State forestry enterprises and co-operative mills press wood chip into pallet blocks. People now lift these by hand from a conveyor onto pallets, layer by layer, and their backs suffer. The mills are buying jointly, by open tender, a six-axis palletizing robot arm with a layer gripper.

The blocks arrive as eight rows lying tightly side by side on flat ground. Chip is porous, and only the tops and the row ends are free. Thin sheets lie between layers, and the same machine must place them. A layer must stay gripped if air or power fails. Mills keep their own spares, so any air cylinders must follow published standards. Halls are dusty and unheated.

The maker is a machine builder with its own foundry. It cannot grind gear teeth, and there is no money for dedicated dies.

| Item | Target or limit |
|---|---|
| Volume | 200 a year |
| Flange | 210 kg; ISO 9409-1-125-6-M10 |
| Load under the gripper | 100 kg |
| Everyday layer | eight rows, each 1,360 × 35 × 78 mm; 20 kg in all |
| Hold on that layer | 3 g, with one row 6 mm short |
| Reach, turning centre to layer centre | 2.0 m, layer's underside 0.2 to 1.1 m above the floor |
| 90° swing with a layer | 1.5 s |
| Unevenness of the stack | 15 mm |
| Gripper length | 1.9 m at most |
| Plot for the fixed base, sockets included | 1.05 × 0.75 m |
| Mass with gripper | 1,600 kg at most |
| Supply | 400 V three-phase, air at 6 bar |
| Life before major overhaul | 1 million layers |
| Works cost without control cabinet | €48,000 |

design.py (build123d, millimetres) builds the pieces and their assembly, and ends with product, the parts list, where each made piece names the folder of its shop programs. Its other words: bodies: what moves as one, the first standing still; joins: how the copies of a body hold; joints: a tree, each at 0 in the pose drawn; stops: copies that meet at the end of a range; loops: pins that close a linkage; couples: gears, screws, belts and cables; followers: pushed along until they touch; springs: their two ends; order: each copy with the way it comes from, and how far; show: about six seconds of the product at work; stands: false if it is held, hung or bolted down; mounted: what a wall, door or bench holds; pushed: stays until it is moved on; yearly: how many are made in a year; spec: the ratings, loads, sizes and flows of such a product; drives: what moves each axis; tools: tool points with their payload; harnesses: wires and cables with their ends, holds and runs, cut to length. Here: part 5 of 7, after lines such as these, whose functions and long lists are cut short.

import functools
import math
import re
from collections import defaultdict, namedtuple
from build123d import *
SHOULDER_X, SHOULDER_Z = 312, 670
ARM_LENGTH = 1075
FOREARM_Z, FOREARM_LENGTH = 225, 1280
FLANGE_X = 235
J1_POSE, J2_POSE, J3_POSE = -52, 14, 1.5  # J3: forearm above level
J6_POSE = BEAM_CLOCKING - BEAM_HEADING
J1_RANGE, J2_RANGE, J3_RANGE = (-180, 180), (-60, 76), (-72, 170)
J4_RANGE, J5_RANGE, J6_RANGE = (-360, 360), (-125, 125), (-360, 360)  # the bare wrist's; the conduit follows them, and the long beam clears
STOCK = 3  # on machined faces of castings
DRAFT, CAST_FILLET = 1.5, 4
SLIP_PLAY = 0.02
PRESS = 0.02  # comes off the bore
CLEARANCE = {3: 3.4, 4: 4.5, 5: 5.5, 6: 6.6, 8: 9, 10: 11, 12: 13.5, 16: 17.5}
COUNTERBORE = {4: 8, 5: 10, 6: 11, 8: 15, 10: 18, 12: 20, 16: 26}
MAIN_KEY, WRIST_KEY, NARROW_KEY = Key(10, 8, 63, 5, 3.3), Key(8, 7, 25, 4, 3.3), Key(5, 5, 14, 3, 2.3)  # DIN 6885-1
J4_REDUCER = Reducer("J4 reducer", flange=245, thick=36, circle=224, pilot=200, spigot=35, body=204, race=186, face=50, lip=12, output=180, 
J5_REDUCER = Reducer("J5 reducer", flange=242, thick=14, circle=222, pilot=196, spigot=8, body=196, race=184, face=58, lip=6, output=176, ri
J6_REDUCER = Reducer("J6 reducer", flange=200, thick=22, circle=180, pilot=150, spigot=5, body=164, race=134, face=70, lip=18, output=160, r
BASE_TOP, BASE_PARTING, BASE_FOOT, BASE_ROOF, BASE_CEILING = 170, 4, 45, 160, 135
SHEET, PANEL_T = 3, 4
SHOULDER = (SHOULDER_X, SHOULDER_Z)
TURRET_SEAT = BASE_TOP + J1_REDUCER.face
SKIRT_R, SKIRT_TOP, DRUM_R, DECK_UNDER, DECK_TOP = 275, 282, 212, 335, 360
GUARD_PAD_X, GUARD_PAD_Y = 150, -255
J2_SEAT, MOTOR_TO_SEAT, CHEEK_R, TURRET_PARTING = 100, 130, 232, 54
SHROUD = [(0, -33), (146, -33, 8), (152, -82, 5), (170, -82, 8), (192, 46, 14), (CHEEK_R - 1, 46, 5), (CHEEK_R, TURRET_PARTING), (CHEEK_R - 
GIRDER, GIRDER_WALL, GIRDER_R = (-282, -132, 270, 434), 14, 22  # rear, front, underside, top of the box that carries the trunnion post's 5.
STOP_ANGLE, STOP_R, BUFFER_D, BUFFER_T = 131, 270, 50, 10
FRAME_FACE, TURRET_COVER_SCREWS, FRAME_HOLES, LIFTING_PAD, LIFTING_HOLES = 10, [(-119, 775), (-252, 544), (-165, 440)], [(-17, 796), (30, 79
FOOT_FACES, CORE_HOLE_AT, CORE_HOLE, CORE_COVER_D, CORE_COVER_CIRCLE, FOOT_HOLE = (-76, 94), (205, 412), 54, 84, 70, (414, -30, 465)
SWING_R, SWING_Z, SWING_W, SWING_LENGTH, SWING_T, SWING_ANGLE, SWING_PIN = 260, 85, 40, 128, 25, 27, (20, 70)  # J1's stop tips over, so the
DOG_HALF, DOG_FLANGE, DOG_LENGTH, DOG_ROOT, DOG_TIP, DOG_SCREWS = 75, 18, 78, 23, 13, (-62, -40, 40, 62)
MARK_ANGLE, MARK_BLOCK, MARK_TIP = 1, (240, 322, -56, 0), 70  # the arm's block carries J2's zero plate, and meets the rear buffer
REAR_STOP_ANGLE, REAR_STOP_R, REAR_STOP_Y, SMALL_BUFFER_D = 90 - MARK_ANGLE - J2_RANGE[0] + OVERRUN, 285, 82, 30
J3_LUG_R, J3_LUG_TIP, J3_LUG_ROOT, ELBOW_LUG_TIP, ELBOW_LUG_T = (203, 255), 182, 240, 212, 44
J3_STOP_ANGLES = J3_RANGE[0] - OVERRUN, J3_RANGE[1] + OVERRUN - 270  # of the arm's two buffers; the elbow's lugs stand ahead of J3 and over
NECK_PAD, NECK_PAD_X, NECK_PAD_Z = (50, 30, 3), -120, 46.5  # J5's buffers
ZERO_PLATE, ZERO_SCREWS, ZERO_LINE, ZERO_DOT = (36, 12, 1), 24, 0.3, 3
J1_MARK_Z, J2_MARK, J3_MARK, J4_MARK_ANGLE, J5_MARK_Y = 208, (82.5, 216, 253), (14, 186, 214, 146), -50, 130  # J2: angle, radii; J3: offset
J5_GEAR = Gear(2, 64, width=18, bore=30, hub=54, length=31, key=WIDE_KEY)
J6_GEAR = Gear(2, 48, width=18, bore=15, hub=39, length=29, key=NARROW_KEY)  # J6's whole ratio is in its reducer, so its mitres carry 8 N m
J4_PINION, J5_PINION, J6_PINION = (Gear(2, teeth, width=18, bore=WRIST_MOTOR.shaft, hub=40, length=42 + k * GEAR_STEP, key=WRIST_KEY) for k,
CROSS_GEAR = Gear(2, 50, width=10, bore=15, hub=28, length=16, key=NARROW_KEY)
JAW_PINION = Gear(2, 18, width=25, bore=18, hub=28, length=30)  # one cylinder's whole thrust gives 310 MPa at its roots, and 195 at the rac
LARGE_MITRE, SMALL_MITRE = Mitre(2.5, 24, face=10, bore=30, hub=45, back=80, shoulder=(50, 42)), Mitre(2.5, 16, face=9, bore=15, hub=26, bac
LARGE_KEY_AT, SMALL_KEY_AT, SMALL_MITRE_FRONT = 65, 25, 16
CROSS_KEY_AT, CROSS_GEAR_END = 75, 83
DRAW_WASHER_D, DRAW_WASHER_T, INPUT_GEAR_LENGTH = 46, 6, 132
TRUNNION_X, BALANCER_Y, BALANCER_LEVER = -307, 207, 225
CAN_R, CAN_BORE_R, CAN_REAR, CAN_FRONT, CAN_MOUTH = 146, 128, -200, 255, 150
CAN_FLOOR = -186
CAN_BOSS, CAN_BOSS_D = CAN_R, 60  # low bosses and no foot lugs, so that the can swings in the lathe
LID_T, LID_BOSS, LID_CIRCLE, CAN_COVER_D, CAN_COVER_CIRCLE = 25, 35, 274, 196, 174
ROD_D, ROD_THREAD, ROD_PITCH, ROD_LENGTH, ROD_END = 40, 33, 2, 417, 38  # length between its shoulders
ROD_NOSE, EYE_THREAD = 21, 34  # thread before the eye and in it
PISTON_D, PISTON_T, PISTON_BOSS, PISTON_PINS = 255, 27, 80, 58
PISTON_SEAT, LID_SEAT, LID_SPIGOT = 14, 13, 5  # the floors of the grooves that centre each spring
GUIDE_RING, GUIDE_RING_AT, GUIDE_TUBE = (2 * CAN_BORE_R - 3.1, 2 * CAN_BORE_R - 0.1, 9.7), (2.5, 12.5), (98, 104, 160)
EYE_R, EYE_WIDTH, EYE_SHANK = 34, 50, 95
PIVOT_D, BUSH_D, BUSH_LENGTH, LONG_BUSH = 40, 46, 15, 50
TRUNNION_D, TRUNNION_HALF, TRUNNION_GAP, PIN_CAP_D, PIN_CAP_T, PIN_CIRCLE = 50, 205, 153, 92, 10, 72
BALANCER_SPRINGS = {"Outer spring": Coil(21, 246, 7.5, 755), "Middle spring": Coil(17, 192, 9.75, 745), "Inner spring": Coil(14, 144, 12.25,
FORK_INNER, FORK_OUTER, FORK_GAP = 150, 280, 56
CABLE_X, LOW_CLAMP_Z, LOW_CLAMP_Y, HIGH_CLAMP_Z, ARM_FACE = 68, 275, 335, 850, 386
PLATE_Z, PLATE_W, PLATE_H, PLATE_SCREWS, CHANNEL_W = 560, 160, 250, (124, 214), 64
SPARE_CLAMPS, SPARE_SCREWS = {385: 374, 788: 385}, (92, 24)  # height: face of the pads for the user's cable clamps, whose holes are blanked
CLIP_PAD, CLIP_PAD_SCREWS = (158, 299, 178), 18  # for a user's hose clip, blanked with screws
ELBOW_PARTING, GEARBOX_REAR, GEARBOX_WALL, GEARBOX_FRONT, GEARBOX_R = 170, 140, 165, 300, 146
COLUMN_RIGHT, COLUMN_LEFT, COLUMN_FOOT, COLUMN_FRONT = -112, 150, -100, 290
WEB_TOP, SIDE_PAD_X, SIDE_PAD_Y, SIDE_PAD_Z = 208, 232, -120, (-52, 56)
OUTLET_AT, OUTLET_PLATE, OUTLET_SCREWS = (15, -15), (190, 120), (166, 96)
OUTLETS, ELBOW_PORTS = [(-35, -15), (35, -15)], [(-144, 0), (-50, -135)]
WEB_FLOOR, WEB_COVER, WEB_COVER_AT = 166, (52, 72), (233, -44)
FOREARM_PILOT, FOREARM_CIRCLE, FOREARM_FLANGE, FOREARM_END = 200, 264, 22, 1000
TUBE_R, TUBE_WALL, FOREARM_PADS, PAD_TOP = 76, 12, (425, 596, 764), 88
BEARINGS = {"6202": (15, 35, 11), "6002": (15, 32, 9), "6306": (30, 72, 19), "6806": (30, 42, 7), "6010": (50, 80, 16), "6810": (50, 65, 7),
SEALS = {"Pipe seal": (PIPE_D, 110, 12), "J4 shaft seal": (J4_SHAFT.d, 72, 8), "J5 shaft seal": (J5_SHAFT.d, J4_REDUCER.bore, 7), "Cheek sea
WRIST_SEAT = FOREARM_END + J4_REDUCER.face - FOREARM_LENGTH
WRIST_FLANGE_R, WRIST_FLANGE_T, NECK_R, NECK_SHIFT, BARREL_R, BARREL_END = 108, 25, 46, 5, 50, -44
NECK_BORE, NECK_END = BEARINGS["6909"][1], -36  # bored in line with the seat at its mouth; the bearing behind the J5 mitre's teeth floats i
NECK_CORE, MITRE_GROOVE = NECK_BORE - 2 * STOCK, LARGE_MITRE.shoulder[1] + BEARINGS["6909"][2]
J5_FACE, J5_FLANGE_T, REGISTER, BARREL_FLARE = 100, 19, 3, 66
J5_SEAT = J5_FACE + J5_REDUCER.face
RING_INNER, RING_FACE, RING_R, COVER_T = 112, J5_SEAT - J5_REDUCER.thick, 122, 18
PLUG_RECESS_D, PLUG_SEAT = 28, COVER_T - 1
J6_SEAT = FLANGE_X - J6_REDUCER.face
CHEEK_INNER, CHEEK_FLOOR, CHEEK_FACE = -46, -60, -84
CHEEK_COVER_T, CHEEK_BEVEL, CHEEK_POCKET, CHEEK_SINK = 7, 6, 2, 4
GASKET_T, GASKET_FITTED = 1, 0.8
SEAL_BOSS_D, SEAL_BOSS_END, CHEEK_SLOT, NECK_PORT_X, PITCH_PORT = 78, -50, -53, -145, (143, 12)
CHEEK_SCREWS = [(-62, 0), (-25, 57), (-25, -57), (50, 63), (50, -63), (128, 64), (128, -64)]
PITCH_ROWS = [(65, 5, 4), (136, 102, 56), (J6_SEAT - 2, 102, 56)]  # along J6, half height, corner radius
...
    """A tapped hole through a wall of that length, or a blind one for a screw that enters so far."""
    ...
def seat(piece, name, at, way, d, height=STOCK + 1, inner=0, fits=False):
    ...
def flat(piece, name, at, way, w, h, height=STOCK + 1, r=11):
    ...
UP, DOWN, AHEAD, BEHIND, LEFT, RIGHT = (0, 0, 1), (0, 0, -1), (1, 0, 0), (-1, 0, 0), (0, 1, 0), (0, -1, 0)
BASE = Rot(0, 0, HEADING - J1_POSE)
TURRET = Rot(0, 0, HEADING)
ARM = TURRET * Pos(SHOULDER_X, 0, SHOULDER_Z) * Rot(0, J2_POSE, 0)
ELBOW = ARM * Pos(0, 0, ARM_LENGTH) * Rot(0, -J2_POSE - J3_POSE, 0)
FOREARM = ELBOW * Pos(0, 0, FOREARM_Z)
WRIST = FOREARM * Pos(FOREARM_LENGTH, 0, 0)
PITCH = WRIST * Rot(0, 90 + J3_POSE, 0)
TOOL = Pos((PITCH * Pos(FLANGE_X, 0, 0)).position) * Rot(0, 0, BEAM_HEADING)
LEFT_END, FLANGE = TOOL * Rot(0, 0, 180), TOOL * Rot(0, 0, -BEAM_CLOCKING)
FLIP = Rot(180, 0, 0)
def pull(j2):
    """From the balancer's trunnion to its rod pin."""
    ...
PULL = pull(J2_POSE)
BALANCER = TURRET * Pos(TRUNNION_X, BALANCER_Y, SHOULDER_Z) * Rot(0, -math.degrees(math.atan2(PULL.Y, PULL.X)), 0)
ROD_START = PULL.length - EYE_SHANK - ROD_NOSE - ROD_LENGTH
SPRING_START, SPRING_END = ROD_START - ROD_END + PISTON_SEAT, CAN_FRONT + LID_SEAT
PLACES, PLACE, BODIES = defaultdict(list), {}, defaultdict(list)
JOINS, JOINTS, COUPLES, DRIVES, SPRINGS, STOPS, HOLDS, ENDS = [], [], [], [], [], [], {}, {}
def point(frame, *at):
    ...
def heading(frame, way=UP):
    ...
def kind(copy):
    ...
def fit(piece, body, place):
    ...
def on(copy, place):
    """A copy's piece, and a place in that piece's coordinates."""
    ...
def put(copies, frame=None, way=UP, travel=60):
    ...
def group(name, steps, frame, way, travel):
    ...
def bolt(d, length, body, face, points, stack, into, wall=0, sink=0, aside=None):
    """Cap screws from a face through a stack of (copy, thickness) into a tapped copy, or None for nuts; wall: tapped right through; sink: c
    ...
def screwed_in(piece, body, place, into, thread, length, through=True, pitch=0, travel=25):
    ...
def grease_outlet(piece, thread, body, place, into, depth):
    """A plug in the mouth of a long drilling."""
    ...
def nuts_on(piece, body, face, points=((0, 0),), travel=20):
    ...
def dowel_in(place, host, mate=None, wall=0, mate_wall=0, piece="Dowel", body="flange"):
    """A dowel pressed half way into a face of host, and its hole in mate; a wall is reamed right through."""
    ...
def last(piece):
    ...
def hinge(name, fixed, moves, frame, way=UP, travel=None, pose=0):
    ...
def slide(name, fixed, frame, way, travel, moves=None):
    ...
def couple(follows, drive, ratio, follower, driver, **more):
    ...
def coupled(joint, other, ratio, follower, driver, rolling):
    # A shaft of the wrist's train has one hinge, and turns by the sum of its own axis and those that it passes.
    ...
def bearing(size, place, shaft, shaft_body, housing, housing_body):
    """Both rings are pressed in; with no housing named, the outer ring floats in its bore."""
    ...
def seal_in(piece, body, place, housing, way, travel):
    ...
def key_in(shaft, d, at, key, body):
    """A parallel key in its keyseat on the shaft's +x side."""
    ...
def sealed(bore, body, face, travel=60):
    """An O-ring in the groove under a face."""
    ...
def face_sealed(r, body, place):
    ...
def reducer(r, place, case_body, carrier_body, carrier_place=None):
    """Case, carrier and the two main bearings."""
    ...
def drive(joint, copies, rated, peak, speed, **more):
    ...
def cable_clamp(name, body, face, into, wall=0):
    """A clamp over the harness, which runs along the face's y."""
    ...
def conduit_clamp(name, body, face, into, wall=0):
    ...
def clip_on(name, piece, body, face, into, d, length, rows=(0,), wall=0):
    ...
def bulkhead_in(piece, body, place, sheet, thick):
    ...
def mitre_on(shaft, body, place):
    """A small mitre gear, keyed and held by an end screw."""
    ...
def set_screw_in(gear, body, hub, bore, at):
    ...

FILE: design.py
def lay_wrist():
    body, housing = fit("Wrist body", "wrist", WRIST), fit("Pitch housing", "pitch", PITCH)
    seat("Wrist body", "J4 seat", (WRIST_SEAT, 0, 0), BEHIND, J4_REDUCER.output, REGISTER, NECK_CORE - 4, fits=True)
    seat("Wrist body", "bearing seat", (WRIST_SEAT + 19, 0, 0), BEHIND, BEARINGS["6306"][1] - PRESS, 19, fits=True)
    seat("Wrist body", "neck bore", (NECK_END, 0, 0), BEHIND, NECK_BORE + SLIP_PLAY, NECK_END - WRIST_SEAT - BEARINGS["6306"][2])
    seat("Wrist body", "J5 seat", (0, J5_FACE, 0), LEFT, J5_REDUCER.output, REGISTER, 72, fits=True)
    seal_w, ring_w = SEALS["Cheek seal"][2], BEARINGS["6810"][2]
    seat("Wrist body", "seal boss", (0, SEAL_BOSS_END, 0), RIGHT, SEAL_BOSS_D + 10)
    seat("Wrist body", "barrel end", (0, BARREL_END, 0), RIGHT, 2 * BARREL_FLARE + 4, BARREL_END - SEAL_BOSS_END + 1, SEAL_BOSS_D)
    seat("Wrist body", "bearing seat", (0, SEAL_BOSS_END + seal_w + ring_w, 0), RIGHT, BEARINGS["6810"][1] - PRESS, seal_w + ring_w, fits=True)
    seat("Pitch housing", "J5 seat", (0, RING_FACE, 0), LEFT, 2 * RING_R + 6, inner=J5_REDUCER.body - 10)
    seat("Pitch housing", "J5 register", (0, RING_INNER - 1, 0), LEFT, J5_REDUCER.body, RING_FACE - RING_INNER + 1, J5_REDUCER.body - 48, fits=True)
    seat("Pitch housing", "J6 seat", (J6_SEAT, 0, 0), AHEAD, J6_REDUCER.flange + 6, inner=80)
    seat("Pitch housing", "J6 register", (J6_SEAT - 6, 0, 0), AHEAD, J6_REDUCER.pilot, 6, 80, fits=True)
    flat("Pitch housing", "cover seat", (45, CHEEK_FACE, 0), RIGHT, 244, 164)
    for x, reach in ((0, CHEEK_INNER + 1), (CROSS_X, 2 - CARTRIDGE_NOSE)):
        seat("Pitch housing", "gear pocket", (x, CHEEK_FLOOR, 0), RIGHT, GEAR_POCKET, CHEEK_FLOOR - CHEEK_FACE)
        seat("Cheek cover", "pocket", (x, 0, CHEEK_POCKET), DOWN, CROSS_GEAR.hub, CHEEK_POCKET)
        seat("Pitch housing", "cartridge bore", (x, reach, 0), RIGHT, CARTRIDGE_D, reach - CHEEK_FLOOR, fits=True)
    pitch_angle = 90 + J3_POSE
    hinge("J5", "wrist", "pitch", WRIST * Pos(0, J5_FACE, 0), RIGHT, J5_RANGE, -pitch_angle)
    mouth = WRIST * facing((0, SEAL_BOSS_END, 0), LEFT)
    support = bearing("6810", mouth * Pos(0, 0, seal_w), "Cartridge-1", "pitch", body, "wrist")
    steps = put(body) + put(support, WRIST, RIGHT, 20) + seal_in("Cheek seal", "wrist", mouth, body, DOWN, 20) + put(housing, PITCH, AHEAD, 260)
    # Grease goes in at the cheek, passes the mitres, and leaves by a plug at the far end of each chamber.
    steps += screwed_in("Set screw M10x6", "wrist", WRIST * facing((NECK_PORT_X, NECK_SHIFT + NECK_R, 0), LEFT), body, 10, 18)
    for z in (-32, 32):
        tapped("Wrist body", facing((WRIST_PAD_X, WRIST_FLANGE_R + 5, z), LEFT), 8, 12)
    steps += grease_outlet("Set screw M10x6", 10, "pitch", PITCH * facing((*PITCH_PORT, PITCH_ROWS[1][1]), UP), housing, 46)

    # J6's drive: a mitre pair onto the J5 axis, a spur pair in the cheek, a mitre pair onto the flange's axis.
    first = 90 + pitch_angle + 180 / SMALL_MITRE.teeth
    second = 180 - first + 180 / CROSS_GEAR.teeth
    for name, x, turn in (("J6 idler", 0, first), ("J6 cross shaft", CROSS_X, second)):
        bore = PITCH * facing((x, 0, 0), RIGHT)
        place = bore * Rot(0, 0, turn)
        cartridge, shaft = fit("Cartridge", "pitch", bore), fit("Cross shaft", name, place)  # the cartridge's flange is bedded in sealant
        nose, back = (bearing("6002", bore * Pos(0, 0, z), shaft, name, cartridge, "pitch") for z in (CARTRIDGE_NOSE, CARTRIDGE_BACK - 9))
        built = put(cartridge) + group(name + " spindle", put(shaft) + put(back, bore, UP, 40), bore, UP, 60) + put(nose, bore, DOWN, 30)
        built += put(fit("Shim", name, place * Pos(0, 0, SMALL_MITRE.back)), bore, DOWN, 25) + key_in(shaft, CROSS_SHAFT.d, SMALL_KEY_AT, NARROW_KEY, name) + mitre_on(shaft, name, place)
        built += put(fit("Shim", name, place * Pos(0, 0, CARTRIDGE_BACK)), bore, UP, 30) + key_in(shaft, CROSS_SHAFT.d, CROSS_KEY_AT, NARROW_KEY, name)
        steps += group(name, built, bore, UP, 100) + bolt(5, 14, "pitch", bore * Pos(0, 0, CARTRIDGE_BACK), ring_of(CARTRIDGE_CIRCLE, 4, 45), [(cartridge, CARTRIDGE_FLANGE_T)], housing, 0 if x else CHEEK_SLOT - CHEEK_FLOOR)
        steps += put(fit("Cross gear", name, place * Pos(0, 0, CROSS_GEAR_END) * FLIP), bore, UP, 30) + put(fit("Circlip", name, place * Pos(0, 0, CROSS_GEAR_END)), bore, UP, 10)
        hinge(name, "pitch", name, bore * Pos(0, 0, CARTRIDGE_BACK))
    face = PITCH * facing((0, CHEEK_FACE - GASKET_FITTED, 0), RIGHT)
    gasket, cover = fit("Cheek gasket", "pitch", face * Pos(0, 0, -GASKET_T)), fit("Cheek cover", "pitch", face)
    steps += put(gasket, face) + put(cover, face) + bolt(5, 14, "pitch", face * Pos(0, 0, CHEEK_COVER_T), CHEEK_SCREWS, [(cover, CHEEK_COVER_T), (gasket, GASKET_FITTED)], housing, sink=CHEEK_SINK)
    steps += screwed_in("Grease nipple", "pitch", face * Pos(CROSS_X, 35, CHEEK_COVER_T), cover, 6, CHEEK_COVER_T)

    r, place = J5_REDUCER, PITCH * facing((0, J5_SEAT, 0), RIGHT)
    apex = WRIST * facing((0, 0, 0), LEFT, UP) * Rot(0, 0, 180 / LARGE_MITRE.teeth)
    unit = reducer(r, place, "pitch", "wrist", WRIST * facing((0, J5_SEAT, 0), RIGHT)) + [fit("J5 reducer input", "J5 input", apex)]
    mitre = fit("Large mitre gear", "J5 input", apex)
    built = put(unit) + sealed(r.pilot + 2, "pitch", place * FLIP) + face_sealed(r, "wrist", place) + put(mitre, apex, DOWN, 50) + set_screw_in(mitre, "J5 input", LARGE_MITRE.hub, LARGE_MITRE.bore, LARGE_KEY_AT)
    steps += group("J5 reducer", built, WRIST, LEFT, 140)
    steps += bolt(8, 30, "wrist", WRIST * facing((0, J5_FACE - J5_FLANGE_T, 0), RIGHT), [polar(r.ring / 2, side * angle) for side in (-1, 1) for angle in (8, 24, 40, 56, 124, 140)], [(body, J5_FLANGE_T)], unit[1], aside=(1, 0))
    face = place * FLIP
    cover = fit("Wrist cover", "pitch", face)
    steps += put(cover, face) + bolt(8, 40, "pitch", face * Pos(0, 0, COVER_T), ring_of(r.circle, 12, 15), [(cover, COVER_T), (unit[0], r.thick)], housing, sink=7)
    seat("Wrist cover", "plug recess", (0, 0, PLUG_SEAT), UP, PLUG_RECESS_D, COVER_T - PLUG_SEAT)
    steps += put(fit("Set screw M10x6", "pitch", face * Pos(0, 0, PLUG_SEAT)), face, UP, 12)
    hinge("J5 input", "wrist", "J5 input", apex * Pos(0, 0, J5_FACE))
    couple("J5 input", "J5", r.ratio, unit[-1], unit[0], unit=True)
    couple("J5 shaft", "J5 input", 1, "Large mitre gear-1", mitre)

    r, place = J6_REDUCER, PITCH * facing((J6_SEAT, 0, 0), AHEAD)
    apex = PITCH * facing((CROSS_X, 0, 0), AHEAD, RIGHT) * Rot(0, 0, 180 / SMALL_MITRE.teeth - second)
    unit = reducer(r, place, "pitch", "flange", FLANGE * Pos(0, 0, r.face) * FLIP) + [fit("J6 reducer input", "J6 input", apex)]
    steps += group("J6 reducer", put(unit) + dowel_in(FLANGE * Pos(r.ring / 2, 0, 0) * FLIP, unit[1]) + sealed(r.pilot + 2, "pitch", place * FLIP) + mitre_on(unit[-1], "J6 input", apex), place, UP, 80)
    steps += bolt(8, 35, "pitch", place * Pos(0, 0, r.thick), ring_of(r.circle, 4, 35) + ring_of(r.circle, 4, 55), [(unit[0], r.thick)], housing)
    hinge("J6", "pitch", "flange", place, UP, J6_RANGE, J6_POSE)
    hinge("J6 input", "pitch", "J6 input", place)
    couple("J6 input", "J6", r.ratio, unit[-1], unit[1], unit=True)
    couple("J6 cross shaft", "J6 input", -1, "Small mitre gear-3", "Small mitre gear-4")
    couple("J6 idler", "J6 cross shaft", -1, "Cross gear-1", "Cross gear-2")
    couple("J6 shaft", "J6 idler", 1, "Small mitre gear-1", "Small mitre gear-2")
    coupled("J6 shaft", "J5", 1, "Small mitre gear-1", "Small mitre gear-2", "Needle rollers-2")
    for axis, gear, pinion, other, number in (("J5", J5_GEAR, J5_PINION, "J4", 3), ("J6", J6_GEAR, J6_PINION, "J4", 1), ("J6", J6_GEAR, J6_PINION, "J6 shaft with J5", 2)):
        coupled(axis + " rotor", other, -gear.teeth / pinion.teeth, axis + " pinion-1", axis + " centre gear-1", f"Wrist motor bearing-{number}")
    face = WRIST * facing((WRIST_SEAT + WRIST_FLANGE_T, 0, 0), AHEAD)
    return group("wrist", steps, WRIST, AHEAD, 260) + bolt(10, 40, "wrist", face, ring_of(J4_REDUCER.ring, 12, 15), [(body, WRIST_FLANGE_T)], "J4 reducer carrier-1", aside=(1, 1))


def lay_balancer():
    along = BALANCER * facing((0, 0, 0), AHEAD)
    can, lid = fit("Balancer can", "balancer", BALANCER), fit("Balancer lid", "balancer", along * Pos(0, 0, CAN_FRONT))
    rod, piston = fit("Balancer rod", "balancer rod", along * Pos(0, 0, ROD_START)), fit("Balancer piston", "balancer rod", along * Pos(0, 0, ROD_START - ROD_END))
    pivot = BALANCER * facing((PULL.length, EYE_WIDTH / 2, 0), RIGHT)
    eye, eye_bush, guide = fit("Rod eye", "balancer rod", pivot), fit("Long bush", "balancer rod", pivot), fit("Long bush", "balancer", along * Pos(0, 0, CAN_FRONT - LID_BOSS))
    JOINS.extend([[eye_bush, eye, "press"], [guide, lid, "press"]])
    seat("Rod eye", "bush seat", (0, 0, -1), UP, BUSH_D, EYE_WIDTH + 1, fits=True)
    tapped("Rod eye", facing((-EYE_SHANK, 0, EYE_WIDTH / 2), BEHIND), ROD_THREAD, EYE_THREAD, pitch=ROD_PITCH)
    for at in ring_of(PISTON_PINS, 4):  # for a pin spanner
        hole("Balancer piston", facing((*at, 0), DOWN), 10, ROD_END)
    seat("Balancer can", "lid seat", (CAN_FRONT, 0, 0), AHEAD, 2 * CAN_R + 6, inner=2 * CAN_BORE_R - 6)
    seat("Balancer can", "lid register", (CAN_FRONT - 6, 0, 0), AHEAD, 2 * CAN_BORE_R + 2, 6, 2 * CAN_BORE_R - 46, fits=True)
    seat("Balancer can", "bore", (CAN_FLOOR + STOCK, 0, 0), AHEAD, 2 * CAN_BORE_R, CAN_FRONT - CAN_FLOOR)
    for spring in BALANCER_SPRINGS.values():
        bore = spring.outer - 2 * spring.wire - 2
        seat("Balancer piston", "spring seat", (0, 0, PISTON_SEAT), UP, spring.outer + 3, PISTON_T - PISTON_SEAT, bore)
        seat("Balancer lid", "spring seat", (0, 0, LID_SEAT), DOWN, spring.outer + 3, LID_SEAT + LID_SPIGOT, bore)
    tube, ring = fit("Guide tube", "balancer", PLACE[lid] * Pos(0, 0, -LID_SPIGOT) * FLIP), fit("Guide ring", "balancer rod", PLACE[piston] * Pos(0, 0, GUIDE_RING_AT[0]))
    JOINS.append([tube, lid, "weld"])
    springs = [fit(piece, "balancer", along * Pos(0, 0, SPRING_START)) for piece in BALANCER_SPRINGS]  # packed with grease
    SPRINGS.extend({"copy": copy, "from": ["balancer rod", point(along, 0, 0, SPRING_START)], "to": ["balancer", point(along, 0, 0, SPRING_END)]} for copy in springs)
    built, pins = put(can), []
    for way in (LEFT, RIGHT):
        side = BALANCER * facing((0, 0, 0), way)
        bush = fit("Short bush", "balancer", side * Pos(0, 0, CAN_BOSS - BUSH_LENGTH))
        JOINS.append([bush, can, "press"])
        seat("Balancer can", "trunnion boss", Vector(way) * CAN_BOSS, way, CAN_BOSS_D + 6)
        seat("Balancer can", "bush seat", Vector(way) * (CAN_BOSS - BUSH_LENGTH), way, BUSH_D, BUSH_LENGTH, fits=True)
        built += put(bush, side, UP, 25)
        at = Vector(TRUNNION_X, BALANCER_Y, SHOULDER_Z) + Vector(way) * TRUNNION_HALF
        seat("Turret", "trunnion seat", at, way, 114)
        seat("Turret", "trunnion bore", at - Vector(way) * 55, way, TRUNNION_D, 55, fits=True)
        face = TURRET * facing(at, way)
        trunnion = fit("Trunnion", "turret", face)
        pins += put(trunnion, face, UP, 90) + bolt(8, 20, "turret", face * Pos(0, 0, PIN_CAP_T), ring_of(PIN_CIRCLE, 4, 45), [(trunnion, PIN_CAP_T)], "Turret-1", sink=4)
        pins += screwed_in("Grease nipple", "turret", face * Pos(0, 0, PIN_CAP_T), trunnion, 6, PIN_CAP_T)
    nose = TURNED["Trunnion"].start
    hole("Trunnion", facing((0, 0, nose), DOWN), 8, -nose)  # takes the grease to the bush
    washer = fit("Draw washer", "balancer rod", PLACE[piston] * FLIP)  # its screw has the finer pitch, and so locks the piston
    locked = put(washer, along, DOWN, 10) + bolt(8, 16, "balancer rod", PLACE[washer] * Pos(0, 0, DRAW_WASHER_T), [(0, 0)], [(None, DRAW_WASHER_T)], rod)
    built += group("balancer rod", put(rod) + put(piston, along, DOWN, 45) + locked + [{"put": [ring], "in_place": "wound"}], along, UP, 420) + put(springs, along, UP, 500)
    built += group("balancer lid", put(lid) + put(tube, along, DOWN) + put(guide, along, DOWN, 190), along, UP, 280)
    built += bolt(8, 40, "balancer", along * Pos(0, 0, CAN_FRONT + LID_T), ring_of(LID_CIRCLE, 12, 15), [(lid, LID_T)], can)
    built += nuts_on("Rod nut", "balancer rod", along * Pos(0, 0, PULL.length - EYE_SHANK - NUTS["Rod nut"].thick), travel=60)
    built += group("rod eye", put(eye) + put(eye_bush, pivot), along, UP, 40)
    face = along * Pos(0, 0, CAN_REAR - 6) * FLIP
    cover = fit("Balancer cover", "balancer", face)
    built += put(cover, face) + bolt(6, 10, "balancer", face * Pos(0, 0, SHEET), ring_of(CAN_COVER_CIRCLE, 2), [(cover, SHEET)], can, 22)
    seat("Lower arm", "pin seat", (-BALANCER_LEVER, FORK_OUTER, 0), LEFT, 104, 6)
    seat("Lower arm", "pin bore", (-BALANCER_LEVER, FORK_OUTER - 46, 0), LEFT, PIVOT_D, 46, fits=True)
    seat("Lower arm", "pin bore", (-BALANCER_LEVER, FORK_INNER + 30, 0), RIGHT, PIVOT_D, 30, fits=True)
    face = ARM * facing((-BALANCER_LEVER, FORK_OUTER, 0), LEFT)
    pin = fit("Rod pin", "lower arm", face)
    pins += put(pin, face, UP, 140) + bolt(5, 14, "lower arm", face * Pos(0, 0, PIN_CAP_T), ring_of(PIN_CIRCLE, 6, 30), [(pin, PIN_CAP_T)], "Lower arm-1", sink=5)
    hinge("balancer", "turret", "balancer", BALANCER, RIGHT)
    JOINTS.append({"name": "balancer rod", "type": "slide", "on": "balancer", "moves": "balancer rod", "at": point(along, 0, 0, CAN_FRONT), "axis": heading(along), "range": [math.floor(pull(0).length - PULL.length), math.ceil(pull(J2_RANGE[1]).length - PULL.length)]})
    return group("balancer", built, BALANCER, BEHIND, 520) + pins


def small_buffer(body, frame, into, angle, r, side, y, root):
    """A buffer whose top lies on a ray; it stands on the drafted flank of a lug to that side of the ray."""
    slope = math.tan(math.radians(DRAFT))
    (x, z), (u, w) = radial(angle, [(r, side * (BUFFER_T + slope * abs(y - root))), (0, -side)])
    return screwed_in("Small buffer", body, frame * facing((x, y, z), (u, math.copysign(slope, y - root), w), (w, 0, -u)), into, 10, 10, False)


def lay_j1_stop():
    """The turret's dog tips the swing stop over, and then presses it on the flank of its pocket. Gives the steps for the base and those for the turret."""
    pivot, (d, length) = BASE * facing((SWING_R, 0, SWING_Z), AHEAD), SWING_PIN
    stop, mouth = fit("Swing stop", "swing stop", pivot * Rot(0, 0, -SWING_ANGLE) * Pos(0, 0, -SWING_T / 2)), pivot * Pos(0, 0, length / 2 + 1)
    pin, dog = fit("Swing pin", "base", mouth * FLIP), fit("Stop dog", "turret", TURRET * facing((-SWING_R - SWING_T / 2, 0, TURRET_SEAT), AHEAD))
    JOINS.append([pin, "Base-1", "press"])
    hole(*on("Base-1", mouth), d, length + 8, reamed=True)
    hole("Swing stop", facing((0, 0, SWING_T), UP), d + 0.2, SWING_T)
    hinge("swing stop", "base", "swing stop", pivot, UP, (0, 2 * SWING_ANGLE))
    STOPS.extend({"joint": "swing stop", "at": at, "between": [stop, "Base-1"]} for at in (0, 2 * SWING_ANGLE))
    flat("Turret", "dog seat", (-SWING_R, 0, TURRET_SEAT), DOWN, 72, 2 * DOG_HALF + 18)
    under = TURRET * facing((-SWING_R, 0, TURRET_SEAT - DOG_FLANGE), DOWN)
    screws = []
    for y in DOG_SCREWS:
        top = GIRDER[2] + GIRDER_R if -y > TURRET_PARTING else SKIRT_TOP + 2  # one hole comes out in the girder's corner
        screws += bolt(12, 45, "turret", under, [(0, y)], [(dog, DOG_FLANGE)], "Turret-1", top - TURRET_SEAT)
    mark = zero_plate("Base-1", "base", BASE * facing((-SWING_R - SWING_T, 0, BASE_ROOF), UP, LEFT))
    return mark + put(stop, BASE, UP, 100) + put(pin, pivot, UP, length + 5), put(dog, TURRET, DOWN, 20) + screws


def lay_buffers():
    """The hard stops of J2, J3 and J5."""
    x, z = polar(STOP_R, 90 - STOP_ANGLE, SHOULDER)
    u, w = polar(1, 180 - STOP_ANGLE)
    steps = screwed_in("Stop buffer", "turret", TURRET * facing((x, TURRET_PARTING, z), (u, 0, w), LEFT), "Turret-1", 10, 10, False)
    steps += small_buffer("turret", TURRET * Pos(SHOULDER_X, 0, SHOULDER_Z), "Turret-1", REAR_STOP_ANGLE, REAR_STOP_R, 1, REAR_STOP_Y, TURRET_PARTING)
    for angle, side in zip(J3_STOP_ANGLES, (-1, 1)):
        steps += small_buffer("lower arm", ARM * Pos(0, 0, ARM_LENGTH), "Lower arm-1", angle, sum(J3_LUG_R) / 2, side, (J3_LUG_TIP + ELBOW_LUG_TIP) / 2, J3_LUG_ROOT)
    for way in (UP, DOWN):
        pad = fit("Neck pad", "wrist", WRIST * facing((NECK_PAD_X, NECK_SHIFT, way[2] * NECK_PAD_Z), way))
        JOINS.append([pad, "Wrist body-1", "glue"])
        steps += put(pad, PLACE[pad], UP, 10)
    return steps


def cover_on(piece, body, face, d, length, points, into, thick=SHEET):
    cover = fit(piece, body, face)
    return put(cover, face, UP, 10) + bolt(d, length, body, face * Pos(0, 0, thick), points, [(cover, thick)], into)


def zero_plate(into, body, face):
    return cover_on("Zero plate", body, face, 3, 6, ring_of(ZERO_SCREWS, 2), into, ZERO_PLATE[2])


def lay_zero_marks():
    """At an axis's zero a plate's line meets another's or, on the wrist, a drilled dot. That finds the motor's turn, and its encoder gives the rest."""
    (angle, inner, outer), (x, near, far, pad) = J2_MARK, J3_MARK
    j4, j6, dog_face = FOREARM * Rot(J4_MARK_ANGLE, 0, 0), J6_REDUCER, -SWING_R - SWING_T / 2
    marks = [("Stop dog-1", "turret", TURRET * facing((dog_face, 0, J1_MARK_Z), BEHIND)),
             ("Turret-1", "turret", TURRET * Pos(SHOULDER_X, 0, SHOULDER_Z) * Rot(0, 90 - angle, 0) * facing((0, SHROUD[4][1], inner), RIGHT)),
             ("Lower arm-1", "lower arm", ARM * Rot(0, 90 - angle, 0) * facing((0, MARK_TIP, outer), RIGHT)),
             ("Lower arm-1", "lower arm", ARM * facing((x, J3_LUG_TIP, ARM_LENGTH - far), RIGHT)), ("Elbow housing-1", "forearm", ELBOW * facing((x, pad, -near), RIGHT)),
             ("J4 reducer case-1", "forearm", j4 * facing((FOREARM_END + J4_REDUCER.thick - 17, J4_REDUCER.flange / 2 - 1.5, 0), LEFT, UP)),
             ("Pitch housing-1", "pitch", PITCH * facing((1.5 - RING_R, J5_MARK_Y, 0), BEHIND, UP)),
             ("J6 reducer case-1", "pitch", PITCH * facing((FLANGE_X - j6.lip - 9, 0, j6.body / 2 - 2), UP, LEFT))]
    steps = []
    for copy, body, face in marks:
        if "reducer" in copy:
            SEATS[kind(copy)].append(Flat("zero plate's seat", on(copy, face)[1], ZERO_PLATE[0] + 2, ZERO_PLATE[1] + 2, 2, 3))
        steps += zero_plate(copy, body, face)
    for copy, place in (("Wrist body-1", j4 * facing((FOREARM_LENGTH + WRIST_SEAT + 6, WRIST_FLANGE_R, 0), LEFT)), ("Wrist body-1", WRIST * facing((-WRIST_FLANGE_R, J5_FACE - 4, 0), BEHIND)),
                        ("J6 reducer carrier-1", PITCH * Rot(J6_POSE, 0, 0) * facing((FLANGE_X - j6.lip / 2, 0, j6.output / 2), UP))):
        hole(*on(copy, place), ZERO_DOT, 2, False)
    return steps


def lay_dress():
    """Covers, guard, cable plate, brackets and clamps on the arm."""
    guard, steps = fit("Motor guard", "turret", TURRET), cover_on("Turret cover", "turret", TURRET * facing((0, FRAME_FACE, 0), RIGHT), 8, 16, TURRET_COVER_SCREWS, "Turret-1")
    for y, way in zip(FOOT_FACES, (RIGHT, LEFT)):
        steps += cover_on("Core cover", "turret", TURRET * facing(spot("y", *CORE_HOLE_AT, y), way), 5, 10, ring_of(CORE_COVER_CIRCLE, 4, 45), "Turret-1")
    steps += cover_on("Web cover", "forearm", ELBOW * facing(spot("y", *WEB_COVER_AT, WEB_FLOOR), LEFT), 5, 10, ring_of(WEB_COVER[1] - 14, 2, 90), "Elbow housing-1")
    steps += put(guard, TURRET, RIGHT, 150) + bolt(10, 25, "turret", TURRET * Pos(0, GUARD_PAD_Y, DECK_TOP + 2 + PANEL_T), [(x + dx, 0) for x in (-GUARD_PAD_X, GUARD_PAD_X) for dx in (-18, 18)], [(guard, PANEL_T)], "Turret-1", 29)
    for name, piece, at, turn, foot, face in (("pipe", "Pipe cable bracket", (0, 190), 90, 32, facing((-34, 0, 90 + BRACKET_T), UP, LEFT)), ("turret", "Turret cable bracket", (66, 300), 160, -62, facing((0, 0, TURRET_CLAMP_Z), AHEAD, UP))):
        place = TURRET * Pos(*at, DECK_TOP) * Rot(0, 0, turn)
        bracket = fit(piece, "turret", place)
        steps += put(bracket, place, AHEAD, 20) + bolt(8, 16, "turret", place * Pos(foot, 0, BRACKET_T), ring_of(64, 2, 90), [(bracket, BRACKET_T)], "Turret-1") + cable_clamp(name, "turret", place * face, bracket, BRACKET_T)
    for name, at in BRANCH_CLIPS.items():
        steps += clip_on(name, "Branch clip", "turret", TURRET * Pos(*at, DECK_TOP), "Turret-1", 4, 8)
    steps += cable_clamp("arm low", "lower arm", ARM * facing((CABLE_X, LOW_CLAMP_Y, LOW_CLAMP_Z), LEFT), "Lower arm-1")
    steps += cable_clamp("arm high", "lower arm", ARM * facing((CABLE_X, ARM_FACE, HIGH_CLAMP_Z), LEFT), "Lower arm-1")
    steps += cover_on("Cable plate", "lower arm", ARM * facing((CABLE_X, ARM_FACE, PLATE_Z), LEFT), 6, 10, grid_of(*PLATE_SCREWS), "Lower arm-1")
    for z, y in SPARE_CLAMPS.items():
        steps += bolt(6, 10, "lower arm", ARM * facing((CABLE_X, y, z), LEFT), grid_of(*SPARE_SCREWS), [], "Lower arm-1")
    steps += bolt(5, 8, "lower arm", ARM * facing(CLIP_PAD, LEFT), ring_of(CLIP_PAD_SCREWS, 2), [], "Lower arm-1")
    face = ELBOW * Pos(0, 0, WEB_TOP + BRACKET_T)
    bracket = fit("Elbow cable bracket", "forearm", ELBOW * Pos(0, 0, WEB_TOP))
    steps += put(bracket, face, LEFT, 20) + bolt(8, 20, "forearm", face, [(125, 161), (185, 161)], [(bracket, BRACKET_T)], "Elbow housing-1")
    steps += cable_clamp("elbow", "forearm", face * Pos(168, 238, 0) * Rot(0, 0, -33), bracket, BRACKET_T)
    face = ELBOW * facing((COLUMN_FRONT, *OUTLET_AT), AHEAD)
    outlet = fit("Outlet plate", "forearm", face)
    built = put(outlet)
    for piece, name, (y, z) in zip(("Tool socket", "Air union"), ("tool", "air"), OUTLETS):
        place = ELBOW * facing((COLUMN_FRONT + SHEET, y, z), AHEAD)
        way_in = facing((GEARBOX_REAR + 4, y, z), BEHIND)
        hole("Elbow housing", way_in, GROMMET_HOLE, GROMMET_WALL)
        steps += put(fit("Grommet", "forearm", ELBOW * way_in), ELBOW, BEHIND, 25)
        built += bulkhead_in(piece, "forearm", place, outlet, SHEET)
        for end, way in ((" inside", DOWN), (" outside", UP)):
            ENDS[name + end] = {"on": last(piece), "by": "fitting" if name == "air" else "M12 8", "at": point(place, 0, 0, BULKHEAD_REACH * way[2]), "out": heading(place, way)}
    steps += group("outlet", built, face, UP, 60) + bolt(5, 14, "forearm", face * Pos(0, 0, SHEET), grid_of(*OUTLET_SCREWS), [(outlet, SHEET)], "Elbow housing-1", 14)
    return steps + lay_conduit_holds()


def lay_conduit_holds():
    """The conduit is held on each link of the wrist, so that each of its loops follows one axis."""
    steps = conduit_clamp("anchor", "forearm", ELBOW * facing((SIDE_PAD_X, SIDE_PAD_Y, SIDE_PAD_Z[1]), RIGHT), "Elbow housing-1")
    for x in FOREARM_PADS:  # for the user's equipment
        for at in ring_of(CONDUIT_SCREWS, 2, 90):
            tapped("Forearm", facing((x, at[1], PAD_TOP), UP), 8, 12)
    pad, (x, turn) = WRIST * Rot(-WRIST_PAD_LEAN, 0, 0) * Pos(WRIST_PAD_X, 0, WRIST_PAD_TOP), WRIST_CLAMP
    steps += cover_on("Conduit bracket", "wrist", pad, 8, 20, ring_of(CONDUIT_SCREWS, 2, 90), "Wrist body-1", BRACKET_T)
    steps += conduit_clamp("wrist", "wrist", pad * Pos(x, 0, BRACKET_T) * Rot(0, 0, turn), last("Conduit bracket"), BRACKET_T)
    holder, (along, x, rise) = fit("Conduit holder", "pitch", PITCH * facing((HOLDER_FROM, 0, 0), AHEAD)), HOLDER_CLIP
    side = PITCH * facing((0, PITCH_SIDE + HOLDER_T, 0), LEFT)
    steps += put(holder, side, UP, 20) + bolt(8, 35, "pitch", side, [(u, -v) for u, v in HOLDER_SCREWS], [(holder, HOLDER_T)], "Pitch housing-1")
    face = side * Pos(x, -HOLDER_KNEE, 0) * Rot(HOLDER_SLANT, 0, 180) * Pos(0, along, 0) * Rot(0, 0, -rise)
    return steps + clip_on("holder", "Conduit clip", "pitch", face, holder, 5, 10, CONDUIT_CLIP_SCREWS, HOLDER_T)


def air_elbow(name, piece, body, port, into, through=False):
    size = PLUGS[piece]
    steps = screwed_in(piece, body, port, into, size.thread, CUP_PLATE[2] if through else size.stud, through, size.pitch, travel=size.stud + 2)
    ENDS[name] = {"on": last(piece), "by": "fitting", "at": point(port, size.reach, 0, size.rise), "out": heading(port, AHEAD)}
    return steps

def lay_jaw(name, end):
    """One end of the beam: rails, jaw with its rack and sprung fingers, and cylinder. Hoses and switch are on this end's +y side."""
    beam, steps, carriages = "Beam-1", [], []
    for way, z, (start, stop, width) in [(DOWN, BEAM_UNDER, UNDER_SLOT)] + [(UP, BEAM_TOP, slot) for slot in BEAM_WINDOWS]:
        flat("Beam", "slot", on(beam, end * Pos((start + stop) / 2, 0, z - way[2] * (BEAM_CHORD + 1)))[1].position, way, stop - start, width, BEAM_CHORD + 1)
    for y in (-RAIL_Y, RAIL_Y):
        place, middle = end * facing((RAIL_FROM, y, RAIL_Z), DOWN), end * Pos(RAIL_FROM + RAIL_LENGTH / 2, y + math.copysign(RAIL_SEAT_W - RAIL_W, y) / 2, RAIL_Z)
        flat("Beam", "rail seat", on(beam, middle)[1].position, DOWN, RAIL_LENGTH + RAIL_SEAT_W, RAIL_SEAT_W, RAIL_SEAT_DEPTH)
        rail, pair = fit("Rail", "gripper", place), [fit("Carriage", name, place * Pos(x - RAIL_FROM, 0, 0)) for x in CARRIAGE_X]
        steps += put(rail, place) + bolt(5, 20, "gripper", place * Pos(0, 0, RAIL_H), [(x, 0) for x in range(30, RAIL_LENGTH, RAIL_PITCH)], [(rail, RAIL_H)], beam, BEAM_CHORD - RAIL_SEAT_DEPTH, sink=8.5)
        steps += put(pair[0], place, AHEAD, 300) + put(pair[1], place, AHEAD, 200)
        carriages += pair
    under = end * facing((0, 0, JAW_TOP - JAW_T), DOWN)
    jaw, back = fit("Jaw plate", name, end * Pos(0, 0, JAW_TOP - JAW_T)), fit("Jaw back", name, end * facing((BACK_X, 0, JAW_TOP - JAW_T), AHEAD))
    if jaw.endswith("-1"):
        flat("Jaw plate", "carriage seat", ((JAW_FROM + JAW_TO) / 2, 0, JAW_SEAT_T), UP, JAW_TO - JAW_FROM + 28, JAW_SEAT_W, JAW_T - JAW_SEAT_T)
    for at in JAW_TOOLING:
        hole("Jaw plate", facing((*at, JAW_T), UP), 10, JAW_T)
    built = put(jaw) + put(back, under)
    JOINS.append([back, jaw, "weld"])  # MAG fillets
    for y, way in ((-JAW_HALF, RIGHT), (JAW_HALF + GUSSET_T, LEFT)):
        gusset = fit("Jaw gusset", name, end * facing((BACK_X, y, JAW_TOP), RIGHT))
        JOINS.extend([[gusset, jaw, "weld"], [gusset, back, "weld"]])
        built += put(gusset, end, way, 20)
    shoulder = CYLINDER_X - ROD_SHOULDER
    driver = fit("Jaw driver", name, end * facing((shoulder, DRIVER_T / 2, JAW_SEAT), RIGHT))
    built += put(driver, end) + bolt(10, 25, name, under, [(x, 0) for x in DRIVER_SCREWS], [(jaw, JAW_SEAT_T)], driver, sink=4)
    built += bolt(6, 10, name, end * facing((JAW_SWITCH_AT[0] + JAW_TARGETS[name], DRIVER_T / 2, JAW_SWITCH_AT[1]), LEFT), [(0, 0)], [], driver)
    rack = fit("Jaw rack", name, end * Pos(0, 0, JAW_SEAT))
    for x in RACK_DOWELS:
        built += dowel_in(end * Pos(x, RACK_Y, JAW_SEAT), jaw, rack, JAW_SEAT_T, RACK_H, "Rack dowel", name)
    built += put(rack, end, UP, 20) + bolt(6, 16, name, under, [(x, -RACK_Y) for x in RACK_SCREWS], [(jaw, JAW_SEAT_T)], rack, sink=5)
    steps += group(name, built, end, DOWN, 260)
    for carriage in carriages:
        steps += bolt(5, 10, name, PLACE[carriage] * Pos(0, 0, CARRIAGE[2] + JAW_SEAT_T), grid_of(*CARRIAGE_SCREWS), [(jaw, JAW_SEAT_T)], carriage, sink=4.5)
    for piece in FINGER_PINS:
        hole(piece, facing((PIN_COLLAR / 2, 0, (FINGER_GAP - FINGER_TRAVEL) / 2), AHEAD), 4, PIN_COLLAR)  # for a tommy bar
    for k in range(FINGERS):
        y, body = (k - (FINGERS - 1) / 2) * FINGER_PITCH, f"{name} finger {k + 1}"
        finger = fit("Finger", body, end * facing((FINGER_X, y, FINGER_Z), BEHIND, UP))
        pins, springs, bushes, nuts = [], [], [], []
        for piece, (z, _) in FINGER_PINS.items():
            place = end * facing((FINGER_X + FINGER[0], y, z), AHEAD)
            pins.append(fit(piece, body, place))
            springs.append(fit("Finger spring", name, place))
            nuts.append(fit("Lock nut", body, place * Pos(0, 0, FINGER_PIN_END)))
            bushes.append(fit("Finger bush", name, place * Pos(0, 0, FINGER_GAP)))
            JOINS.append([bushes[-1], back, "press"])
            tapped(*on(finger, place), PIN_THREAD, PIN_STUD)
            hole(*on(back, place * Pos(0, 0, FINGER_GAP + BACK_T)), FINGER_BUSH_D, BACK_T, reamed=True)
            SPRINGS.append({"copy": springs[-1], "from": [body, point(place)], "to": [name, point(place, 0, 0, FINGER_GAP)]})
        steps += put(bushes, end, AHEAD, 20) + group(body, put(finger) + put(pins, end, AHEAD, 15) + put(springs, end, AHEAD, 110), end, BEHIND, 70) + put(nuts, end, AHEAD, 20)
        slide(body, name, PLACE[pins[0]] * Pos(0, 0, FINGER_GAP), UP, (0, FINGER_TRAVEL))
        STOPS.extend([{"joint": body, "at": 0, "between": [nuts[0], bushes[0]]}, {"joint": body, "at": FINGER_TRAVEL, "between": [pins[0], back]}])

    place = end * facing((CYLINDER_X, 0, CYLINDER_Z), BEHIND, LEFT)
    mount = fit("Cylinder mount", "gripper", end * Pos(CYLINDER_X - MOUNT[0] / 2, 0, BEAM_TOP))
    unit = [fit("Clamp cylinder", "gripper", place), fit("Clamp piston", name, place)]
    if mount.endswith("-1"):
        seat("Cylinder mount", "collar bore", (-MOUNT[0] / 2 - 1, 0, CYLINDER_Z - BEAM_TOP), AHEAD, MOUNT_BORE, MOUNT[0] + 1, fits=True)
        for at in grid_of(*MOUNT_SCREWS):
            seat("Cylinder mount", "counterbore", (*at, MOUNT_GRIP), UP, COUNTERBORE[8], MOUNT[2] - MOUNT_GRIP)
    tapped(*on(driver, place * Pos(0, 0, ROD_SHOULDER) * FLIP), CYLINDER_THREAD, ROD_STUD, True, 1.5)
    built = put(unit) + put(mount, place, UP, 100) + bolt(10, 50, "gripper", place * Pos(0, 0, MOUNT[0]), grid_of(CYLINDER_SCREWS, CYLINDER_SCREWS), [(mount, MOUNT[0])], unit[0])
    # The check valve in the closing port holds the blocks if a hose or the supply fails; pressure at the opening port lifts it.
    inset, drop = CYLINDER_PORT
    for port, piece, x, toward in (("open", "Air elbow", inset, AHEAD), ("close", "Check valve", CYLINDER_LENGTH - inset, BEHIND)):
        at = Vector(CYLINDER_X + x, CYLINDER_SIDE / 2, CYLINDER_Z - drop)
        built += air_elbow(f"{name} {port}", piece, "gripper", end * facing(at, LEFT, BEHIND), unit[0])
        built += air_elbow(f"{name} {port} pilot", "Small elbow", "gripper", end * facing(at, LEFT, toward) * Pos(0, 0, PLUGS[piece].rise + PLUGS[piece].d / 2), last(piece))
    steps += group(name + " cylinder", built, end, AHEAD, 45) + bolt(8, 100, "gripper", PLACE[mount] * Pos(0, 0, MOUNT_GRIP), grid_of(*MOUNT_SCREWS), [(mount, MOUNT_GRIP)], beam, BEAM_CHORD)
    slide(name, "gripper", place, UP, (0, JAW_STROKE))
    STOPS.extend({"joint": name, "at": at, "between": unit[::-1]} for at in (0, JAW_STROKE))

    middle = BEAM_TOP - BEAM_H / 2
    stay, plug = fit("Beam stay", "gripper", end * facing((STAY_X, 0, middle), LEFT)), fit("End plate", "gripper", end * facing((BEAM_HALF - END_PLATE_T, 0, middle), AHEAD))
    steps += put(stay, end, AHEAD, 110) + put(plug, end, AHEAD, 25)
    head, far = (end * facing((STAY_X, way[1] * BEAM_W / 2, middle), way) for way in (LEFT, RIGHT))
    steps += bolt(12, 180, "gripper", head, [(0, 0)], [(beam, BEAM_SIDE), (stay, BEAM_INSIDE[0])], None)
    hole(*on(beam, far), CLEARANCE[12], BEAM_SIDE)
    steps += nuts_on("Nut M12", "gripper", far, travel=32) + nuts_on("Nut M12", "gripper", far * Pos(0, 0, NUTS["Nut M12"].thick))
    for side in (-1, 1):
        def wall(x, z):
            return end * facing((x, side * BEAM_W / 2, z), (0, side, 0))
        steps += bolt(6, 16, "gripper", wall(BEAM_HALF - END_PLATE_T / 2, middle), ring_of(92, 2, 90), [(beam, BEAM_SIDE)], plug)
        if side > 0:
            steps += bolt(4, 8, "gripper", wall(0, BEAM_UNDER + BEAM_CHORD / 2), [(x, 0) for x in EDGE_SCREWS], [], beam)
            steps += screwed_in("Jaw switch", "gripper", wall(*JAW_SWITCH_AT), beam, 12, BEAM_SIDE, pitch=1, travel=JAW_SWITCH_REACH + 5)
            ENDS[name + " switch"] = {"on": last("Jaw switch"), "by": "lead", "at": point(wall(*JAW_SWITCH_AT), 0, *SWITCH_PLUG), "out": heading(end)}
    return steps


def lay_jaw_pinion():
    """A pinion between the two racks keeps the jaws, and the blocks between them, centred. Its stub takes 9.4 kN between the beam and a housing, whose greased walls back the racks."""
    beam, wall, (long, _, high) = "Beam-1", BEAM_CHORD - RAIL_SEAT_DEPTH, PINION_HOUSING
    face, span = TOOL * facing((0, 0, RAIL_Z), DOWN), 2 * RACK_Y + RACK_W
    stub, housing = fit("Pinion stub", "gripper", face), fit("Pinion housing", "gripper", TOOL * Pos(0, 0, RAIL_Z - high))
    place = TOOL * Pos(0, 0, RAIL_Z - STUB_LENGTH + PINION_FLOAT / 2) * Rot(0, 0, 90)
    pinion, bush = fit("Jaw pinion", "jaw pinion", place), fit("Pinion bush", "jaw pinion", place * Pos(0, 0, 1))
    JOINS.extend([[stub, beam, "press"], [bush, pinion, "press"]])
    flat("Beam", "housing seat", (0, 0, RAIL_Z), DOWN, *[size + 8 for size in PINION_HOUSING[:2]], RAIL_SEAT_DEPTH)
    flat("Pinion housing", "way for the racks", (0, 0, high - STUB_LENGTH), UP, long + 28, span + 2 * RACK_PLAY, STUB_LENGTH)
    flat("Tray bar", "way for the racks", (0, 0, BAR[1] - JAW_PINION.length), UP, BAR[0] + 28, span + 4, JAW_PINION.length)
    hole(*on(beam, face), STUB_SPIGOT, wall, reamed=True)
    hole(*on(housing, face * Pos(0, 0, STUB_LENGTH) * FLIP), STUB_SPIGOT, high - STUB_LENGTH, reamed=True)
    hinge("jaw pinion", "gripper", "jaw pinion", place)
    couple("jaw pinion", "right jaw", math.degrees(1 / RACK_LINE), pinion, "Jaw rack-1")
    couple("left jaw", "jaw pinion", math.radians(RACK_LINE), "Jaw rack-2", pinion)
    drive("right jaw", ["Clamp cylinder-1", "Clamp piston-1"], JAW_FORCE, JAW_FORCE, 100)  # one axis: the left jaw's cylinder pushes as hard, from the same valve
    steps = put(stub, face) + group("jaw pinion", put(pinion) + put(bush, face), face, UP, 60) + put(housing, face)
    return steps + bolt(8, 55, "gripper", face * Pos(0, 0, high), grid_of(*PINION_HOUSING_SCREWS), [(housing, high)], beam, wall)


def lay_hood(end):
    cover = fit("Open hood", "gripper", end)
    steps = put(cover, end, UP, 130)
    for x, side in [(x, -1) for x in HOOD_SCREWS_X] + [(HOOD_SCREWS_X[1], 1)]:
        steps += bolt(6, 12, "gripper", end * facing((x, side * (BEAM_W / 2 + HOOD_T), HOOD_SCREW_Z), (0, side, 0)), [(0, 0)], [(cover, HOOD_T)], "Beam-1")
    return steps


def lay_cup(name, end, side, welded_on):
    """A slip-sheet cup on its telescopic cylinder, under a bracket on the beam's side."""
    centre = end * Pos(CUP_X, side * CUP_Y, 0)
    bracket = fit("Cup bracket", "gripper", end * Pos(CUP_X, side * (BEAM_W / 2 + EAR[2] + HAT_W / 2), 0))
    built, screws, out = put(bracket), [], (0, side, 0)
    for x, across in ((-HAT_IN - EAR[0] / 2 + 6, BEHIND), (HAT_OUT + EAR[0] / 2 - 6, AHEAD)):
        face = end * facing((CUP_X + x, side * BEAM_W / 2, BEAM_TOP - BEAM_H / 2 - 4), out, across)
        ear = fit("Cup bracket ear", "gripper", face)
        JOINS.append([ear, bracket, "weld"])  # TIG fillets
        built += put(ear, face, DOWN, 20)
        bar = fit("Nut bar", "gripper", face * Pos(7, 0, -BEAM_SIDE - NUT_BAR[2]))  # comes in through the beam's slot
        screws.append({"put": [bar], "path": [[66 * w for w in heading(end, (0.3, -side, 0))], [0, 0, -BEAM_H]]})
        screws += bolt(8, 20, "gripper", face * Pos(7, 0, EAR[2]), ring_of(EAR_SCREWS, 2, 90), [(ear, EAR[2]), ("Beam-1", BEAM_SIDE)], bar, NUT_BAR[2])
    place = centre * facing((0, 0, HAT_TOP), DOWN, out)
    unit = [fit("Lift cylinder", "gripper", place), fit("Lift sleeve", name + " sleeve", place), fit("Lift piston", name, place)]
    built += welded_on + put(unit, end, DOWN, 220) + bolt(5, 10, "gripper", centre * Pos(0, 0, HAT_TOP + SHEET), grid_of(LIFT_SCREWS, LIFT_SCREWS), [(bracket, SHEET)], unit[0])
    for port, z, way in (("lower", LIFT_PORT, UP), ("lift", LIFT_LENGTH - LIFT_PORT, (0, -side, 0))):
        built += air_elbow(f"{name} {port}", "Cup elbow", "gripper", place * facing((LIFT_SIDE / 2, 0, z), AHEAD, way), unit[0])
    thick = CUP_PLATE[2]
    upper = centre * Pos(0, 0, HAT_TOP - LIFT_LENGTH - LIFT_ROD - thick)
    lower = upper * Pos(0, 0, -CUP_POST_H - thick)
    top, bottom = fit("Lift plate", name, upper), fit("Cup plate", name, lower)
    posts = [fit("Cup post", name, lower * Pos(x, 0, thick)) for x in (-CUP_POST_X, CUP_POST_X)]
    frame, closing = put(top) + put(posts, end, DOWN, 10), []
    for post in posts:
        frame += bolt(5, 14, name, PLACE[post] * Pos(0, 0, CUP_POST_H + thick), [(0, 0)], [(top, thick)], post)
        closing += bolt(5, 14, name, PLACE[post] * Pos(0, 0, -thick) * FLIP, [(0, 0)], [(bottom, thick)], post)
    built += group(name + " frame", frame, end, DOWN, 20) + bolt(6, 16, name, upper * FLIP, [(0, 0)], [(top, thick)], unit[2])
    cup = fit("Suction cup", name, lower)
    tapped(*on(bottom, lower * FLIP), 12, thick, True, 1)
    foot = put(bottom) + put(cup, end, DOWN, 10) + air_elbow(name + " vacuum", "Cup elbow", name, lower * facing((0, 0, thick), UP, (-0.8, 0.6 * side, 0)), cup, True)
    built += group(name + " foot", foot, end, DOWN, 40) + closing
    for k, (stage, fixed) in enumerate(((name + " sleeve", "gripper"), (name, name + " sleeve"))):
        pair, lift = unit[k:k + 2], round(AIR_BAR / 10 * math.pi / 4 * (LIFT_BORES[k] ** 2 - LIFT_RODS[k] ** 2))
        slide(stage, fixed, place, UP, (0, CUP_STAGE))
        STOPS.extend({"joint": stage, "at": at, "between": pair[::-1]} for at in (0, CUP_STAGE))
        drive(stage, pair, lift, lift, 200)
    return group(name, built, end, out, 120) + screws


def lay_block_sensor():
    """It measures the height of the stack."""
    bracket, face = fit("Sensor bracket", "gripper", TOOL), TOOL * facing(SENSOR_AT, RIGHT)
    sensor, points = fit("Block sensor", "gripper", face), ring_of(SENSOR_SCREWS, 2, 90)
    JOINS.append([bracket, "Cup bracket-3", "weld"])  # TIG fillets
    ENDS["block sensor"] = {"on": sensor, "by": "lead", "at": point(face, SENSOR[0] / 2, 8 - SENSOR[1] / 2, SENSOR[2] / 2), "out": heading(TOOL, AHEAD)}
    steps = put(sensor, TOOL, DOWN) + bolt(4, 25, "gripper", face * Pos(0, 0, SENSOR[2]), points, [(sensor, SENSOR[2]), (bracket, SHEET)], None)
    return put(bracket, TOOL, AHEAD, 5), steps + nuts_on("Nut M4", "gripper", face * Pos(0, 0, -SHEET) * FLIP, points)
